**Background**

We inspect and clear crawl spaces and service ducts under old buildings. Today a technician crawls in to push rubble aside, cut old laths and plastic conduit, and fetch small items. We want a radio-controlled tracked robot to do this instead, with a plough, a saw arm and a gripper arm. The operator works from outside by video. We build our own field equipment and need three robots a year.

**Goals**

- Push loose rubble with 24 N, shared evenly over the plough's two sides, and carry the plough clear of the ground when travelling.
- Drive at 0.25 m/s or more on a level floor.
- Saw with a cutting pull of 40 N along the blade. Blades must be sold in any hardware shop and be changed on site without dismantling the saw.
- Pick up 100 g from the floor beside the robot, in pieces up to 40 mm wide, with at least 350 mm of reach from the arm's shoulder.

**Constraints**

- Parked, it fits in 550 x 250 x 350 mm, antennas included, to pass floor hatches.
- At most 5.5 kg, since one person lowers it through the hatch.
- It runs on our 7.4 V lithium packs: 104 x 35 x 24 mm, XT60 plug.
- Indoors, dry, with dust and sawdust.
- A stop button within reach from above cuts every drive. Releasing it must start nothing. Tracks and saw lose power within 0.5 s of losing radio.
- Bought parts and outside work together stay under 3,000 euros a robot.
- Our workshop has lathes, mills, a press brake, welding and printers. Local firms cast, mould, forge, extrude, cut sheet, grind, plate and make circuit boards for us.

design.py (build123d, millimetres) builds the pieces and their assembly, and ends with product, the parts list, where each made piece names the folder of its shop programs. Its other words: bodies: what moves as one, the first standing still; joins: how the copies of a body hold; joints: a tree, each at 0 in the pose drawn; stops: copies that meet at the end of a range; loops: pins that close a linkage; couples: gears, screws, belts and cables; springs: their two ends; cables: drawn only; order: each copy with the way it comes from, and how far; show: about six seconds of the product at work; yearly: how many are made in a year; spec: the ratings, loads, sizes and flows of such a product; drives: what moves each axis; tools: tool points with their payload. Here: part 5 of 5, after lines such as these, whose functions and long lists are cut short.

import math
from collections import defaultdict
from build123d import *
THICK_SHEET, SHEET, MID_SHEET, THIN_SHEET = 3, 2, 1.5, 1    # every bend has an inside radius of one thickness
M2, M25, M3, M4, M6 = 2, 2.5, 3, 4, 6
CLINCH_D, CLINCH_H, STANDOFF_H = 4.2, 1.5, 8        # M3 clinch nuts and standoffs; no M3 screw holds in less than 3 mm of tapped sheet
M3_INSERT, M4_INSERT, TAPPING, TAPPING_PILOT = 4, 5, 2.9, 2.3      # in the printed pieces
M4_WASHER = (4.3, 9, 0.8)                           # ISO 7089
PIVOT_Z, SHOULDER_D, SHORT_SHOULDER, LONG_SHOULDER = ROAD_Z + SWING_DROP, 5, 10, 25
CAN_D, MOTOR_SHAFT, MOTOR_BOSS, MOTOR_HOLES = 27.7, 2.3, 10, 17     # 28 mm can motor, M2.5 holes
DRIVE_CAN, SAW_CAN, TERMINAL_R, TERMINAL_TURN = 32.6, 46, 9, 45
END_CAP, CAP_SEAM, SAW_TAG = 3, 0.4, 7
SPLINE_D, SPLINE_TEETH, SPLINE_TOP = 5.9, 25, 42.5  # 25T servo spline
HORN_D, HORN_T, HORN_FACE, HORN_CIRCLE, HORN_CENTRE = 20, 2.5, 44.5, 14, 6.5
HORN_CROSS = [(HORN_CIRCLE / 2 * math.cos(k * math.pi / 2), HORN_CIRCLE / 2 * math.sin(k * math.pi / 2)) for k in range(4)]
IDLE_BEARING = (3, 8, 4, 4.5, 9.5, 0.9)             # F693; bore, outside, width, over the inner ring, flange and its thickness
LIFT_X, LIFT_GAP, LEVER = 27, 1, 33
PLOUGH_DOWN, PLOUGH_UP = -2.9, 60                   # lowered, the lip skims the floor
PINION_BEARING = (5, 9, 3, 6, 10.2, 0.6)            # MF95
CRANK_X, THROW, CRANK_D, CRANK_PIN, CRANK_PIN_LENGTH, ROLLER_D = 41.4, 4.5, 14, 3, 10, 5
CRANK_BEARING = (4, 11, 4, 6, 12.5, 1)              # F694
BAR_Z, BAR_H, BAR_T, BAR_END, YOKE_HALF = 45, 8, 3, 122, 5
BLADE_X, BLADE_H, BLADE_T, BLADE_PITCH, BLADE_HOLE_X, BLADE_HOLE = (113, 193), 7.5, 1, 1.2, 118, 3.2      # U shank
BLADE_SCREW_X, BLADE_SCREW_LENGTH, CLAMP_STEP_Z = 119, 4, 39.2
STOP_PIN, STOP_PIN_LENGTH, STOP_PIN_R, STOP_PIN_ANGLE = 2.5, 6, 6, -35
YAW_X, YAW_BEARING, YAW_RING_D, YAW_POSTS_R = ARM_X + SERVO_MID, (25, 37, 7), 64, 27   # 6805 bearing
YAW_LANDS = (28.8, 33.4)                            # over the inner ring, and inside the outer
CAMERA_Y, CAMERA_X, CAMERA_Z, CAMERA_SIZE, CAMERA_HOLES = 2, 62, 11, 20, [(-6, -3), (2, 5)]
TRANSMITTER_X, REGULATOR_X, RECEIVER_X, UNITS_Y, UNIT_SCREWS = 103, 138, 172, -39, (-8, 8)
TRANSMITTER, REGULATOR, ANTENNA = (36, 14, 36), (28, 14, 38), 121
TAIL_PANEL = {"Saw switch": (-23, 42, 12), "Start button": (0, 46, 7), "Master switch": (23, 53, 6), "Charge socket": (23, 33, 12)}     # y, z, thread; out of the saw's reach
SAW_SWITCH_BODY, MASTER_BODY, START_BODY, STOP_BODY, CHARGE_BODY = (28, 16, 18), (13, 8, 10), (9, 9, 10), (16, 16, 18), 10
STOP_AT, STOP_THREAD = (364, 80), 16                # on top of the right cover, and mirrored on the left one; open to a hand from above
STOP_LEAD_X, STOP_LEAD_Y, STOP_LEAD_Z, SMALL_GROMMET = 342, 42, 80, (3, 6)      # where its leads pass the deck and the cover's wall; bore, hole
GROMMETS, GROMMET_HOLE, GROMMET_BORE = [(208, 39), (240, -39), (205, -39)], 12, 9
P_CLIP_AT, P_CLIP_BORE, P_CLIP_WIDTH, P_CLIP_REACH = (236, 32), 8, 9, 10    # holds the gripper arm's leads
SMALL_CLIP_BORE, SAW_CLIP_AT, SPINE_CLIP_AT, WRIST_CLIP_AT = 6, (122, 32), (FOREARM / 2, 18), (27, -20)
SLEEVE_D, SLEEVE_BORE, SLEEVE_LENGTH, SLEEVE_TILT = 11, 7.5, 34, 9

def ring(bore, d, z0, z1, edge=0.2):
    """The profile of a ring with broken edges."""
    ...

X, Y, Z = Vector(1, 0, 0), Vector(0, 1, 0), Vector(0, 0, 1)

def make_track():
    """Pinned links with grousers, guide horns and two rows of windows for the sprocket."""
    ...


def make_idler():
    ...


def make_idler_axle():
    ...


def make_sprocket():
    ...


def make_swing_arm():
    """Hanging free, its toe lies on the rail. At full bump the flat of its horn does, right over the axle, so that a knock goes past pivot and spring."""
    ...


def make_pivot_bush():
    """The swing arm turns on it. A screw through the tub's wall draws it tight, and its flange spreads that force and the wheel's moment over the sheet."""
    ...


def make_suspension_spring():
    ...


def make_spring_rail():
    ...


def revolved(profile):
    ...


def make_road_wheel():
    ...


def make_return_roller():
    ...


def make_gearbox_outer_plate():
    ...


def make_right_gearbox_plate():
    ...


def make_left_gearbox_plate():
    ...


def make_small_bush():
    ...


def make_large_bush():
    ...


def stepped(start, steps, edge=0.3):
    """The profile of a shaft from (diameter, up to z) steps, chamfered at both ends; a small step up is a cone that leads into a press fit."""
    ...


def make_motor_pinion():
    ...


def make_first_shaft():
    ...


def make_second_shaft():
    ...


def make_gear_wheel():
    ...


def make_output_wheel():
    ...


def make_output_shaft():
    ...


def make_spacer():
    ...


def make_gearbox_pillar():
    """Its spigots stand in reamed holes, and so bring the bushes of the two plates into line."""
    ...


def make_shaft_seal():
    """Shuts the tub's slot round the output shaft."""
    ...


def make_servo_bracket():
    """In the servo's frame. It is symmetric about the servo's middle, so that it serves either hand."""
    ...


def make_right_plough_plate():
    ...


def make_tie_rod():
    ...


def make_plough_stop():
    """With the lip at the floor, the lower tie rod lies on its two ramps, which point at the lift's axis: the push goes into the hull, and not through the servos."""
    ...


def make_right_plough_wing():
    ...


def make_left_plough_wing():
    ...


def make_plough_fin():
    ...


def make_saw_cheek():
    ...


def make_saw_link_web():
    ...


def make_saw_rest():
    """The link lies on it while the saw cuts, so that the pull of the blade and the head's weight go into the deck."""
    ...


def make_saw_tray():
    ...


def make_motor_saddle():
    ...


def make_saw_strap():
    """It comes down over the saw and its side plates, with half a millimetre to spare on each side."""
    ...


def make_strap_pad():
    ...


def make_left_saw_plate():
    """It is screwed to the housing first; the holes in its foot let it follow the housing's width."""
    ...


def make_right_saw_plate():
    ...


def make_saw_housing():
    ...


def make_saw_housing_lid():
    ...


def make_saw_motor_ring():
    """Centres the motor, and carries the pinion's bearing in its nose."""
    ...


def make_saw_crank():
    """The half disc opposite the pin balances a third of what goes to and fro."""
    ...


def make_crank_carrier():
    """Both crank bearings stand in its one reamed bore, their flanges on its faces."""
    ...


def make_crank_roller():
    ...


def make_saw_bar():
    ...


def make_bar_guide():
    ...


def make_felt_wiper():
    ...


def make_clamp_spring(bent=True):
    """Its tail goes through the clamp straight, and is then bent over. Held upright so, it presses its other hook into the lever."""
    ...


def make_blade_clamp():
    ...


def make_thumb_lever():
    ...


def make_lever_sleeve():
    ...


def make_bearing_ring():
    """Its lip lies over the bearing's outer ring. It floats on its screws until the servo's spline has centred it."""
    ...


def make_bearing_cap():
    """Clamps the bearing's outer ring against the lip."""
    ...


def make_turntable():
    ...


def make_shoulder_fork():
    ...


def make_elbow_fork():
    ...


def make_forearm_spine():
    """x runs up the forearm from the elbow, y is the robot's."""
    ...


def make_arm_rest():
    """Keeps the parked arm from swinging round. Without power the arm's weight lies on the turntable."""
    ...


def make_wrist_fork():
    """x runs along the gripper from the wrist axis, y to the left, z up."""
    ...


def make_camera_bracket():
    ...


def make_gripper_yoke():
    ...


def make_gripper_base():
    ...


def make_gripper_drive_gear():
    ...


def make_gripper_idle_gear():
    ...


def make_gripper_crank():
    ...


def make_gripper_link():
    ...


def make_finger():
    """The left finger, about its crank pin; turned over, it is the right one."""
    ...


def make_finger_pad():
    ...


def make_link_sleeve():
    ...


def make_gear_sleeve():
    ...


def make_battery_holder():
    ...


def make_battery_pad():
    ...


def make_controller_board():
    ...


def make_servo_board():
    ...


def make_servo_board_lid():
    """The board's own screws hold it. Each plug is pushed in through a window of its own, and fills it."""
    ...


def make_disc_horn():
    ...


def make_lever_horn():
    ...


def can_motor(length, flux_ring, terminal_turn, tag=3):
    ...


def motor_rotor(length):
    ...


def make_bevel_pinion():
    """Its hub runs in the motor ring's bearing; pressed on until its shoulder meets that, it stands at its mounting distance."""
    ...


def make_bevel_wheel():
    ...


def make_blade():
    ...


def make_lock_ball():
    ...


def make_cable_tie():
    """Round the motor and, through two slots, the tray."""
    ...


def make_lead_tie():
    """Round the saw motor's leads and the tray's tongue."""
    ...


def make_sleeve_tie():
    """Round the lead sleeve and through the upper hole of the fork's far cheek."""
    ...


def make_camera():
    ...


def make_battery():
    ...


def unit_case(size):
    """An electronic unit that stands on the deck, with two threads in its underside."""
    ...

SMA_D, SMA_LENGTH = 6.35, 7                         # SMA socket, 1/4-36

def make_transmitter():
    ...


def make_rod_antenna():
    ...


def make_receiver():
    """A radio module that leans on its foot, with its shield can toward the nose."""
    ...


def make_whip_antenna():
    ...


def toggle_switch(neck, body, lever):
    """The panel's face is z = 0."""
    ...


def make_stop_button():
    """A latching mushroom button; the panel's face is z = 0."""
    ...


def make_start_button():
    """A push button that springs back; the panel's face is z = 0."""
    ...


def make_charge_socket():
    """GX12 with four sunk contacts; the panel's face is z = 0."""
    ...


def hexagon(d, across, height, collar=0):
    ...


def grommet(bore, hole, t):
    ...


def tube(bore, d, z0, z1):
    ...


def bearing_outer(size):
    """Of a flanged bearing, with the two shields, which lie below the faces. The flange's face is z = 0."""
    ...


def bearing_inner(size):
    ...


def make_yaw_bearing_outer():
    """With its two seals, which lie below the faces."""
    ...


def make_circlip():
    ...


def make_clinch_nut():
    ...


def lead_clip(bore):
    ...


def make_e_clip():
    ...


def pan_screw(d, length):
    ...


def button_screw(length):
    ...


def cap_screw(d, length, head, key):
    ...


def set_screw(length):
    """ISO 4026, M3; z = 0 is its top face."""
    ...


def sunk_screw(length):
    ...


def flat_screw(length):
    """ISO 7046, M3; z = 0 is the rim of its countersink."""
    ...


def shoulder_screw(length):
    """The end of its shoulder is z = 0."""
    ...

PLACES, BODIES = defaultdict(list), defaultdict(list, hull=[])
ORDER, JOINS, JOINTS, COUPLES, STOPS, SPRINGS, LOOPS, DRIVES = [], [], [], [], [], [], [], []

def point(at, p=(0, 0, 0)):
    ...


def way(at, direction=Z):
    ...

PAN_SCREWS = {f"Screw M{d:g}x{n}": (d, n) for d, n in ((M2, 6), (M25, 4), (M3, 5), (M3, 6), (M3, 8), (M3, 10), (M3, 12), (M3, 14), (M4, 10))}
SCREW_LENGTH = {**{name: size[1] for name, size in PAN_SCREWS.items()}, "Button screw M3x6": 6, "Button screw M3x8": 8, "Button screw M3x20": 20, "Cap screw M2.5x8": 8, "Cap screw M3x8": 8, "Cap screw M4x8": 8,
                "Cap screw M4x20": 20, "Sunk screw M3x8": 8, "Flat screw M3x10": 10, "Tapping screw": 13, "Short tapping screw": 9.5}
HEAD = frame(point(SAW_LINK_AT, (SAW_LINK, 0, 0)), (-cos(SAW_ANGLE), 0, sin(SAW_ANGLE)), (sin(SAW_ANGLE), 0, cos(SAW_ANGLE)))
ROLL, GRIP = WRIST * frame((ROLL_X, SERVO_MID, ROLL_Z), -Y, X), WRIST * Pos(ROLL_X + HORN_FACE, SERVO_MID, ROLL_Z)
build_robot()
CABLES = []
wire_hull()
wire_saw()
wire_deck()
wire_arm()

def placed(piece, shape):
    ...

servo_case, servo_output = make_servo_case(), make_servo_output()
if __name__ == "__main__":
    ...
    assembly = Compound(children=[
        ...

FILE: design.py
        *placed("Right plough plate", make_right_plough_plate()),  # Right plough plate
        *placed("Left plough wing", make_left_plough_wing()),  # Left plough wing
        *placed("Right plough wing", make_right_plough_wing()),  # Right plough wing
        *placed("Plough fin", make_plough_fin()),  # Plough fin
        *placed("Saw cheek", make_saw_cheek()),  # Saw cheek
        *placed("Saw link web", make_saw_link_web()),  # Saw link web
        *placed("Saw tray", make_saw_tray()),  # Saw tray
        *placed("Saw strap", make_saw_strap()),  # Saw strap
        *placed("Left saw plate", make_left_saw_plate()),  # Left saw plate
        *placed("Right saw plate", make_right_saw_plate()),  # Right saw plate
        *placed("Shoulder fork", make_shoulder_fork()),  # Shoulder fork
        *placed("Elbow fork", make_elbow_fork()),  # Elbow fork
        *placed("Wrist fork", make_wrist_fork()),  # Wrist fork
        *placed("Camera bracket", make_camera_bracket()),  # Camera bracket
        *placed("Gripper yoke", make_gripper_yoke()),  # Gripper yoke
        *placed("Gripper crank", make_gripper_crank()),  # Gripper crank
        *placed("Gripper link", make_gripper_link()),  # Gripper link
        *placed("Battery holder", make_battery_holder()),  # Battery holder
        *placed("Servo bracket", make_servo_bracket()),  # Servo bracket
        *placed("Forearm spine", make_forearm_spine()),  # Forearm spine
        *placed("Arm rest", make_arm_rest()),  # Arm rest
        *placed("Saw rest", make_saw_rest()),  # Saw rest
        *placed("Plough stop", make_plough_stop()),  # Plough stop
        *placed("Spring rail", make_spring_rail()),  # Spring rail
        *placed("Saw motor ring", make_saw_motor_ring()),  # Saw motor ring
        *placed("Crank carrier", make_crank_carrier()),  # Crank carrier
        *placed("Bearing ring", make_bearing_ring()),  # Bearing ring
        *placed("Bearing cap", make_bearing_cap()),  # Bearing cap
        *placed("Turntable", make_turntable()),  # Turntable
        *placed("Gripper drive gear", make_gripper_drive_gear()),  # Gripper drive gear
        *placed("Gripper idle gear", make_gripper_idle_gear()),  # Gripper idle gear
        *placed("Gearbox outer plate", make_gearbox_outer_plate()),  # Gearbox outer plate
        *placed("Left gearbox plate", make_left_gearbox_plate()),  # Left gearbox plate
        *placed("Right gearbox plate", make_right_gearbox_plate()),  # Right gearbox plate
        *placed("First shaft", make_first_shaft()),  # First shaft
        *placed("Second shaft", make_second_shaft()),  # Second shaft
        *placed("Output shaft", make_output_shaft()),  # Output shaft
        *placed("Idler axle", make_idler_axle()),  # Idler axle
        *placed("Pivot bush", make_pivot_bush()),  # Pivot bush
        *placed("Saw crank", make_saw_crank()),  # Saw crank
        *placed("Saw bar", make_saw_bar()),  # Saw bar
        *placed("Blade clamp", make_blade_clamp()),  # Blade clamp
        *placed("Thumb lever", make_thumb_lever()),  # Thumb lever
        *placed("Clamp spring", make_clamp_spring()),  # Clamp spring
        *placed("Motor pinion", make_motor_pinion()),  # Motor pinion
        *placed("Gear wheel", make_gear_wheel()),  # Gear wheel
        *placed("Output wheel", make_output_wheel()),  # Output wheel
        *placed("Spacer", make_spacer()),  # Spacer
        *placed("Gearbox pillar", make_gearbox_pillar()),  # Gearbox pillar
        *placed("Tie rod", make_tie_rod()),  # Tie rod
        *placed("Link sleeve", make_link_sleeve()),  # Link sleeve
        *placed("Gear sleeve", make_gear_sleeve()),  # Gear sleeve
        *placed("Lever sleeve", make_lever_sleeve()),  # Lever sleeve
        *placed("Small bush", make_small_bush()),  # Small bush
        *placed("Large bush", make_large_bush()),  # Large bush
        *placed("Crank roller", make_crank_roller()),  # Crank roller
        *placed("Bar guide", make_bar_guide()),  # Bar guide
        *placed("Road wheel", make_road_wheel()),  # Road wheel
        *placed("Return roller", make_return_roller()),  # Return roller
        *placed("Sprocket", make_sprocket()),  # Sprocket
        *placed("Swing arm", make_swing_arm()),  # Swing arm
        *placed("Idler", make_idler()),  # Idler
        *placed("Gripper base", make_gripper_base()),  # Gripper base
        *placed("Finger", make_finger()),  # Finger
        *placed("Saw housing", make_saw_housing()),  # Saw housing
        *placed("Saw housing lid", make_saw_housing_lid()),  # Saw housing lid
        *placed("Servo board lid", make_servo_board_lid()),  # Servo board lid
        *placed("Suspension spring", make_suspension_spring()),  # Suspension spring
        *placed("Felt wiper", make_felt_wiper()),  # Felt wiper
        *placed("Shaft seal", make_shaft_seal()),  # Shaft seal
        *placed("Finger pad", make_finger_pad()),  # Finger pad
        *placed("Strap pad", make_strap_pad()),  # Strap pad
        *placed("Motor saddle", make_motor_saddle()),  # Motor saddle
        *placed("Battery pad", make_battery_pad()),  # Battery pad
        *placed("Controller board", make_controller_board()),  # Controller board
        *placed("Servo board", make_servo_board()),  # Servo board
        *placed("Heavy servo", servo_case),  # Heavy servo
        *placed("Heavy servo output", servo_output),  # Heavy servo output
        *placed("Standard servo", servo_case),  # Standard servo
        *placed("Standard servo output", servo_output),  # Standard servo output
        *placed("Light servo", servo_case),  # Light servo
        *placed("Light servo output", servo_output),  # Light servo output
        *placed("Disc horn", make_disc_horn()),  # Disc horn
        *placed("Lever horn", make_lever_horn()),  # Lever horn
        *placed("Track", make_track()),  # Track
        *placed("Drive motor", can_motor(DRIVE_CAN, False, TERMINAL_TURN)),  # Drive motor
        *placed("Drive motor rotor", motor_rotor(13)),  # Drive motor rotor
        *placed("Saw motor", can_motor(SAW_CAN, True, 0, SAW_TAG)),  # Saw motor
        *placed("Saw motor rotor", motor_rotor(20)),  # Saw motor rotor
        *placed("Bevel pinion", make_bevel_pinion()),  # Bevel pinion
        *placed("Bevel wheel", make_bevel_wheel()),  # Bevel wheel
        *placed("Blade", make_blade()),  # Blade
        *placed("Cable tie", make_cable_tie()),  # Cable tie
        *placed("Lead tie", make_lead_tie()),  # Lead tie
        *placed("Sleeve tie", make_sleeve_tie()),  # Sleeve tie
        *placed("Lead sleeve", revolved(ring(SLEEVE_BORE, SLEEVE_D, 0, SLEEVE_LENGTH, 1))),  # Lead sleeve
        *placed("Camera", make_camera()),  # Camera
        *placed("Battery", make_battery()),  # Battery
        *placed("Video transmitter", make_transmitter()),  # Video transmitter
        *placed("Servo regulator", unit_case(REGULATOR)),  # Servo regulator
        *placed("Radio receiver", make_receiver()),  # Radio receiver
        *placed("Rod antenna", make_rod_antenna()),  # Rod antenna
        *placed("Whip antenna", make_whip_antenna()),  # Whip antenna
        *placed("Master switch", toggle_switch(6, MASTER_BODY, 15)),  # Master switch
        *placed("Master switch nut", hexagon(6, 8, 1.6)),  # Master switch nut
        *placed("Saw switch", toggle_switch(12, SAW_SWITCH_BODY, 16)),  # Saw switch
        *placed("Saw switch nut", hexagon(12, 14, 2.5)),  # Saw switch nut
        *placed("Stop button", make_stop_button()),  # Stop button
        *placed("Stop button nut", hexagon(16, 19, 3)),  # Stop button nut
        *placed("Start button", make_start_button()),  # Start button
        *placed("Start button nut", hexagon(7, 10, 2)),  # Start button nut
        *placed("Charge socket", make_charge_socket()),  # Charge socket
        *placed("Charge socket nut", hexagon(12, 14, 2.5)),  # Charge socket nut
        *placed("Grommet", grommet(GROMMET_BORE, GROMMET_HOLE, SHEET)),  # Grommet
        *placed("Small grommet", grommet(*SMALL_GROMMET, SHEET)),  # Small grommet
        *placed("Cover grommet", grommet(*SMALL_GROMMET, THIN_SHEET)),  # Cover grommet
        *placed("Idle bearing outer", bearing_outer(IDLE_BEARING)),  # Idle bearing outer
        *placed("Idle bearing inner", bearing_inner(IDLE_BEARING)),  # Idle bearing inner
        *placed("Lead clip", lead_clip(P_CLIP_BORE)),  # Lead clip
        *placed("Small lead clip", lead_clip(SMALL_CLIP_BORE)),  # Small lead clip
        *placed("Crank bearing outer", bearing_outer(CRANK_BEARING)),  # Crank bearing outer
        *placed("Crank bearing inner", bearing_inner(CRANK_BEARING)),  # Crank bearing inner
        *placed("Pinion bearing outer", bearing_outer(PINION_BEARING)),  # Pinion bearing outer
        *placed("Pinion bearing inner", bearing_inner(PINION_BEARING)),  # Pinion bearing inner
        *placed("Yaw bearing outer", make_yaw_bearing_outer()),  # Yaw bearing outer
        *placed("Yaw bearing inner", tube(YAW_BEARING[0], YAW_LANDS[0], 0, YAW_BEARING[2])),  # Yaw bearing inner
        *placed("Crank pin", revolved(stepped(0, [(CRANK_PIN, CRANK_PIN_LENGTH)]))),  # Crank pin
        *placed("Stop pin", revolved(stepped(0, [(STOP_PIN, STOP_PIN_LENGTH)], 0.25))),  # Stop pin
        *placed("Lock ball", make_lock_ball()),  # Lock ball
        *placed("E-clip", make_e_clip()),  # E-clip
        *placed("Circlip", make_circlip()),  # Circlip
        *placed("Standoff", tube(M3, CLINCH_D, 0, STANDOFF_H)),  # Standoff
        *placed("Clinch nut", make_clinch_nut()),  # Clinch nut
        *placed("Short shoulder screw", shoulder_screw(SHORT_SHOULDER)),  # Short shoulder screw
        *placed("Long shoulder screw", shoulder_screw(LONG_SHOULDER)),  # Long shoulder screw
        *placed("Screw M2x6", pan_screw(M2, 6)),  # Screw M2x6
        *placed("Screw M2.5x4", pan_screw(M25, 4)),  # Screw M2.5x4
        *placed("Screw M3x5", pan_screw(M3, 5)),  # Screw M3x5
        *placed("Screw M3x6", pan_screw(M3, 6)),  # Screw M3x6
        *placed("Screw M3x8", pan_screw(M3, 8)),  # Screw M3x8
        *placed("Screw M3x10", pan_screw(M3, 10)),  # Screw M3x10
        *placed("Screw M3x12", pan_screw(M3, 12)),  # Screw M3x12
        *placed("Screw M3x14", pan_screw(M3, 14)),  # Screw M3x14
        *placed("Screw M4x10", pan_screw(M4, 10)),  # Screw M4x10
        *placed("Button screw M3x6", button_screw(6)),  # Button screw M3x6
        *placed("Button screw M3x8", button_screw(8)),  # Button screw M3x8
        *placed("Button screw M3x20", button_screw(20)),  # Button screw M3x20
        *placed("Cap screw M2.5x8", cap_screw(M25, 8, 4.5, 2)),  # Cap screw M2.5x8
        *placed("Cap screw M3x8", cap_screw(M3, 8, 5.5, 2.5)),  # Cap screw M3x8
        *placed("Cap screw M4x8", cap_screw(M4, 8, 7, 3)),  # Cap screw M4x8
        *placed("Cap screw M4x20", cap_screw(M4, 20, 7, 3)),  # Cap screw M4x20
        *placed("Blade screw", set_screw(BLADE_SCREW_LENGTH)),  # Blade screw
        *placed("Lever screw", pan_screw(M3, 6)),  # Lever screw
        *placed("Sunk screw M3x8", sunk_screw(8)),  # Sunk screw M3x8
        *placed("Flat screw M3x10", flat_screw(10)),  # Flat screw M3x10
        *placed("Tapping screw", pan_screw(TAPPING, 13)),  # Tapping screw
        *placed("Short tapping screw", pan_screw(TAPPING, 9.5)),  # Short tapping screw
        *placed("Insert M3", tube(M3, M3_INSERT, -4, 0)),  # Insert M3
        *placed("Insert M4", tube(M4, M4_INSERT, -8, 0)),  # Insert M4
        *placed("Lock nut M3", hexagon(M3, 5.5, 2.4, 1.6)),  # Lock nut M3
        *placed("Lock nut M4", hexagon(M4, 7, 3.2, 1.8)),  # Lock nut M4
        *placed("Lock nut M6", hexagon(M6, 10, 5.2, 1.8)),  # Lock nut M6
        *placed("Washer M4", tube(*M4_WASHER[:2], 0, M4_WASHER[2])),  # Washer M4
        *placed("Washer M6", tube(6.4, 18, 0, 1.6)),  # Washer M6
        *placed("Hub washer", tube(4.3, 12, 0, 1)),  # Hub washer
        *placed("Side washer", tube(4.3, 12, 0, 1)),  # Side washer
    ])


def made(material, finish, names):
    return {name: {"folder": name.lower().replace(" ", "_"), "material": material, "finish": finish} for name in names.split(", ")}


def thread(d, pitch, start, end, male=False):
    return {"male": male, "d": d, "pitch": pitch, "from": list(start), "to": list(end)}


def bought(name, material, finish, grams=None, threads=()):
    return {"bought": name, "material": material, "finish": finish, **({"grams": grams} if grams else {}), **({"threads": list(threads)} if threads else {})}


def servo(kind, name, grams):
    return {kind: bought(name, "PA6-GF30", "#202023 plastic", grams - 2), kind + " output": bought(name, "brass", "brass", 2, [thread(M3, 0.5, (0, 0, SPLINE_TOP), (0, 0, SPLINE_TOP - 6))])}


def motor(kind, name, grams):
    return {kind: bought(name, "steel", "zinc steel", grams, [thread(M25, 0.45, (0, s * MOTOR_HOLES / 2, 0), (0, s * MOTOR_HOLES / 2, -5)) for s in (-1, 1)]), kind + " rotor": bought(name, "steel", "steel")}


def switch(kind, name, grams, finish="nickel", pitch=0.75, span=(6, -SHEET), d=None):
    """A unit for a panel, and its nut."""
    d = d or TAIL_PANEL[kind][2]
    return {kind: bought(name, "brass" if finish == "nickel" else "PA6", finish, grams, [thread(d, pitch, (0, 0, span[0]), (0, 0, span[1]), True)]),
            kind + " nut": bought(f"panel nut M{d}x{pitch}", "brass", "nickel", None, [thread(d, pitch, (0, 0, 0), (0, 0, 1.6))])}


UNIT_THREADS = [thread(M3, 0.5, (x, 0, 0), (x, 0, 6)) for x in UNIT_SCREWS]
PIECES = {
    **made("aluminium 5052-H32", "aluminium", "Hull tub, Belly plate, Nose, Tail, Deck, Left track cover, Right track cover, Left skirt, Right skirt, Plough servo mount, Left plough plate, Right plough plate, Left "
           "plough wing, Right plough wing, Plough fin, Saw cheek, Saw link web, Saw tray, Saw strap, Left saw plate, Right saw plate, "
           "Shoulder fork, Elbow fork, Wrist fork, Camera bracket, Gripper yoke, Gripper crank, Gripper link, Battery holder, Bearing cap"),
    **made("aluminium 5052-H32", "#202023 anodised aluminium", "Servo bracket, Forearm spine, Arm rest, Saw rest, Plough stop"),
    **made("aluminium 6061-T6", "aluminium", "Nut plate, Spring rail, Saw motor ring, Crank carrier, Bearing ring, Turntable, Gripper drive gear, Gripper idle gear"),
    **made("steel DC01", "zinc steel", "Gearbox outer plate, Left gearbox plate, Right gearbox plate"),
    **made("alloy steel 42CrMo4", "steel", "First shaft, Second shaft, Output shaft, Idler axle, Saw crank, Saw bar"),
    **made("steel C45", "blackened steel", "Blade clamp, Thumb lever"),
    **made("free-cutting steel 11SMnPb30", "zinc steel", "Pivot bush"),
    **made("free-cutting steel 11SMnPb30", "blackened steel", "Lever sleeve"),
    **made("brass C360", "brass", "Motor pinion, Gear wheel, Output wheel, Spacer, Gearbox pillar, Tie rod, Link sleeve, Gear sleeve"),
    **made("phosphor bronze", "bronze", "Small bush, Large bush, Crank roller, Bar guide"),
    **made("acetal (POM)", "dark grey plastic", "Return roller"),
    **made("PA12", "dark grey plastic", "Sprocket, Swing arm, Road wheel"),
    **made("PA12", "#a4a8ad plastic", "Idler, Gripper base, Finger"),
    **made("PA12", "#26262a plastic", "Saw housing, Saw housing lid, Servo board lid"),
    **made("spring steel", "steel", "Suspension spring"),
    "Clamp spring": {**made("spring steel", "steel", "Clamp spring")["Clamp spring"], "flexible": True, "set": True},
    **made("felt", "grey felt", "Felt wiper, Shaft seal"),
    **made("rubber NBR", "#a4a8ad rubber", "Finger pad, Strap pad, Motor saddle"),
    **made("foam", "black foam", "Battery pad"),
    **made("FR4", "green plastic", "Controller board, Servo board"),
    **servo("Heavy servo", "standard-size servo 6 V 40 kg cm, 3.5 A at stall, steel gears, with potentiometer, driver and 600 mm lead", 60),
    **servo("Standard servo", "standard-size servo 6 V 9.6 kg cm, 2.5 A at stall, metal gears, with potentiometer, driver and 600 mm lead", 55),
    **servo("Light servo", "standard-size servo 6 V 5.5 kg cm, 1.2 A at stall, with potentiometer, driver and 750 mm lead", 40),
    **motor("Drive motor", "brushed DC motor RS-365 7.2 V 9000 rpm, 3.5 A at stall", 55),
    **motor("Saw motor", "brushed DC motor RS-390 7.2 V 12000 rpm 25 W", 95),
    **switch("Master switch", "miniature toggle switch 3 A", 5),
    **switch("Saw switch", "toggle switch 20 A 12 V", 22),
    **switch("Stop button", "latching mushroom stop button 16 mm, one break contact 3 A", 14, "red plastic", 1, (0, -10), STOP_THREAD),
    **switch("Start button", "miniature push button 7 mm, one make contact 1 A", 3, span=(5, -SHEET)),
    **switch("Charge socket", "panel socket GX12, four female contacts, 5 A", 7, "nickel", 1, (0, -CHARGE_BODY)),
    "Disc horn": bought("25T disc horn, 20 mm", "aluminium", "aluminium", None, [thread(M3, 0.5, (x, y, HORN_FACE), (x, y, HORN_FACE - HORN_T)) for x, y in HORN_CROSS]),
    "Lever horn": bought("25T lever horn, 33 mm", "aluminium", "black paint", None, [thread(M3, 0.5, (LEVER, 0, HORN_FACE), (LEVER, 0, HORN_FACE - 4))]),
    "Track": bought("model tank track chain, 93 pinned links, 38 wide, pitch 8.5", "ABS", "#3a3b3d plastic", 135),
    "Bevel pinion": bought("bevel gear module 0.6, 12 teeth, hub 5 g6", "steel", "steel"),
    "Bevel wheel": bought("bevel gear module 0.6, 48 teeth, bore 14", "steel", "steel"),
    "Blade": bought("jigsaw blade HSS with U shank, 80 x 7.5 x 1, pitch 1.2", "steel", "#2f74b8 paint"),
    "Cable tie": bought("cable tie 2.5 mm", "PA6", "#6b5a45 plastic"),
    "Lead tie": bought("cable tie 2.5 mm", "PA6", "black plastic"),
    "Sleeve tie": bought("cable tie 1.8 mm", "PA6", "black plastic"),
    "Lead sleeve": bought("self-amalgamating tape, wound round the leads", "rubber", "black rubber"),
    "Camera": bought("miniature video camera 5 V 0.5 W", "ABS", "black plastic", 12, [thread(M2, 0.4, (x, y, 0), (x, y, 5)) for x, y in CAMERA_HOLES]),
    "Battery": bought("lithium battery 7.4 V 4000 mAh 25C with protection circuit, XT60 plug and balance lead with insulated thermistor", "ABS", "blue plastic", 190),

    "Video transmitter": bought("video transmitter 7.4 V 1.5 W with 5 V camera output", "aluminium", "black paint", 28, [*UNIT_THREADS, thread(SMA_D, 0.706, (0, 0, TRANSMITTER[2] + SMA_LENGTH), (0, 0, TRANSMITTER[2]), True)]),
    "Servo regulator": bought("step-down regulator 7.4 V to 6 V 20 A, 30 A peak", "aluminium", "#74777e paint", 42, UNIT_THREADS),
    "Radio receiver": bought("radio receiver module 5 V 0.1 W with fail-safe", "ABS", "#55594f plastic", 12, UNIT_THREADS),
    "Rod antenna": bought("rod antenna with SMA plug", "TPE", "black plastic", 8, [thread(SMA_D, 0.706, (0, 0, 0), (0, 0, SMA_LENGTH))]),
    "Whip antenna": bought("wire whip antenna with insulated M3 foot", "steel", "steel", 3, [thread(M3, 0.5, (0, 0, 0), (0, 0, -4), True)]),
    "Lead clip": bought("nylon cable P-clip 8 mm", "PA6", "black plastic"),
    "Small lead clip": bought("nylon cable P-clip 6 mm", "PA6", "black plastic"),
    "Grommet": bought("rubber grommet 9 x 12", "rubber", "black rubber"),
    "Small grommet": bought("rubber grommet 3 x 6, for 2 mm sheet", "rubber", "black rubber"),
    "Cover grommet": bought("rubber grommet 3 x 6, for 1 mm sheet", "rubber", "black rubber"),
    **{f"Idle bearing {part}": bought("flanged ball bearing F693-2Z 3 x 8 x 4", "steel", "steel") for part in ("outer", "inner")},
    **{f"Crank bearing {part}": bought("flanged ball bearing F694-2RS 4 x 11 x 4", "steel", "steel") for part in ("outer", "inner")},
    **{f"Pinion bearing {part}": bought("flanged ball bearing MF95-2Z 5 x 9 x 3", "steel", "steel") for part in ("outer", "inner")},
    **{f"Yaw bearing {part}": bought("sealed ball bearing 6805-2RS 25 x 37 x 7", "steel", "steel") for part in ("outer", "inner")},
    **{f"{kind} shoulder screw": bought(f"shoulder screw 5 x {n} M4", "steel", "blackened steel", None, [thread(M4, 0.7, (0, 0, 0), (0, 0, -8), True)]) for kind, n in (("Short", SHORT_SHOULDER), ("Long", LONG_SHOULDER))},
    **{name: {"bought": "ISO7045 " + name.split()[-1]} for name in PAN_SCREWS},
    **{name: {"bought": f"{standard} {name.split()[-1]}", "finish": "blackened steel" if kind == "Cap" else "zinc steel"} for kind, standard in (("Button", "ISO7380"), ("Cap", "ISO4762"), ("Sunk", "ISO10642")) for name in SCREW_LENGTH if name.startswith(kind)},
    "Blade screw": {"bought": f"ISO4026 M3x{BLADE_SCREW_LENGTH}", "finish": "blackened steel"},
    "Screw M4x10": {"bought": "ISO7045 M4x10", "finish": "brass"},
    "Lever screw": {"bought": "ISO7045 M3x6", "finish": "blackened steel"},
    "Tapping screw": {"bought": "TAPPING 2.9x13"},
    "Short tapping screw": {"bought": "TAPPING 2.9x9.5"},
    "Insert M3": {"bought": "INSERT M3x4"},
    "Insert M4": {"bought": "INSERT M4x8"},
    "Crank pin": bought("hardened dowel pin ISO 8734 3 x 10", "steel", "steel"),
    "Stop pin": {"bought": "ISO2338 2.5x6"},
    "Lock ball": {"bought": "BALL 4"},
    "Flat screw M3x10": bought("countersunk screw ISO 7046 M3x10", "steel", "zinc steel", None, [thread(M3, 0.5, (0, 0, -1.5), (0, 0, -10), True)]),
    "E-clip": {"bought": "DIN6799 3.2"},
    "Circlip": {**bought("circlip DIN 471 25 x 1.2", "spring steel", "blackened steel"), "flexible": True},
    "Standoff": {"bought": "STANDOFF M3x8"},
    "Clinch nut": {"bought": "CLINCH M3"},
    "Lock nut M3": {"bought": "ISO10511 M3"},
    "Lock nut M4": {"bought": "ISO10511 M4"},
    "Lock nut M6": {"bought": "ISO7040 M6"},
    "Washer M4": {"bought": "ISO7089 M4"},
    "Washer M6": bought("large washer ISO 7093 6.4 x 18 x 1.6", "steel", "zinc steel"),
    "Hub washer": bought("large washer ISO 7093 4.3 x 12 x 1, black", "steel", "blackened steel"),
    "Side washer": bought("large washer ISO 7093 4.3 x 12 x 1", "steel", "zinc steel"),
}

product = {
    "name": "Tracked clearing robot with a saw arm and a gripper arm",
    "yearly": 3,
    "pieces": PIECES,
    "bodies": dict(BODIES),
    "joins": JOINS,
    "joints": JOINTS,
    "stops": STOPS,
    "loops": LOOPS,
    "couples": COUPLES,
    "springs": SPRINGS,
    "drives": DRIVES,
    "tools": [{"on": "Finger-1", "at": point(GRIP, (110, 0, 0)), "payload_kg": 0.1}, {"on": "Blade-1", "at": point(HEAD, (BLADE_X[1], 0, BAR_Z)), "payload_kg": 0}],
    "cables": CABLES,
    "order": ORDER,
    "show": [
        {"move": {"plough lift": PLOUGH_DOWN}, "seconds": 0.3},
        {"move": {"left track": 240, "right track": 240, "saw pitch": 15}, "seconds": 1},
        {"move": {"saw stroke": 1800, "saw pitch": 45}, "seconds": 1.4, "steady": True},
        {"move": {"saw pitch": 20, "saw shoulder": 25, "arm shoulder": 70, "arm elbow": -60, "wrist pitch": 20}, "seconds": 0.9},
        {"move": {"arm yaw": -80, "arm elbow": -110, "wrist pitch": 150, "wrist roll": 60, "grip": 45}, "seconds": 0.9},
        {"move": {"arm shoulder": 33, "wrist roll": 0}, "seconds": 0.6},
        {"move": {"grip": 5}, "seconds": 0.5},
        {"move": {"arm shoulder": 85, "arm elbow": -80, "plough lift": 35}, "seconds": 1}],
    "spec": {"grams": 4100, "volts": 7.4, "size": [492, 224, None],
             "loads": [*({"on": f"{side} plough wing-1", "newtons": 12, "way": [1, 0, 0]} for side in ("Left", "Right")), {"on": "Blade clamp-1", "newtons": 40, "way": way(HEAD, -X)}]},
}
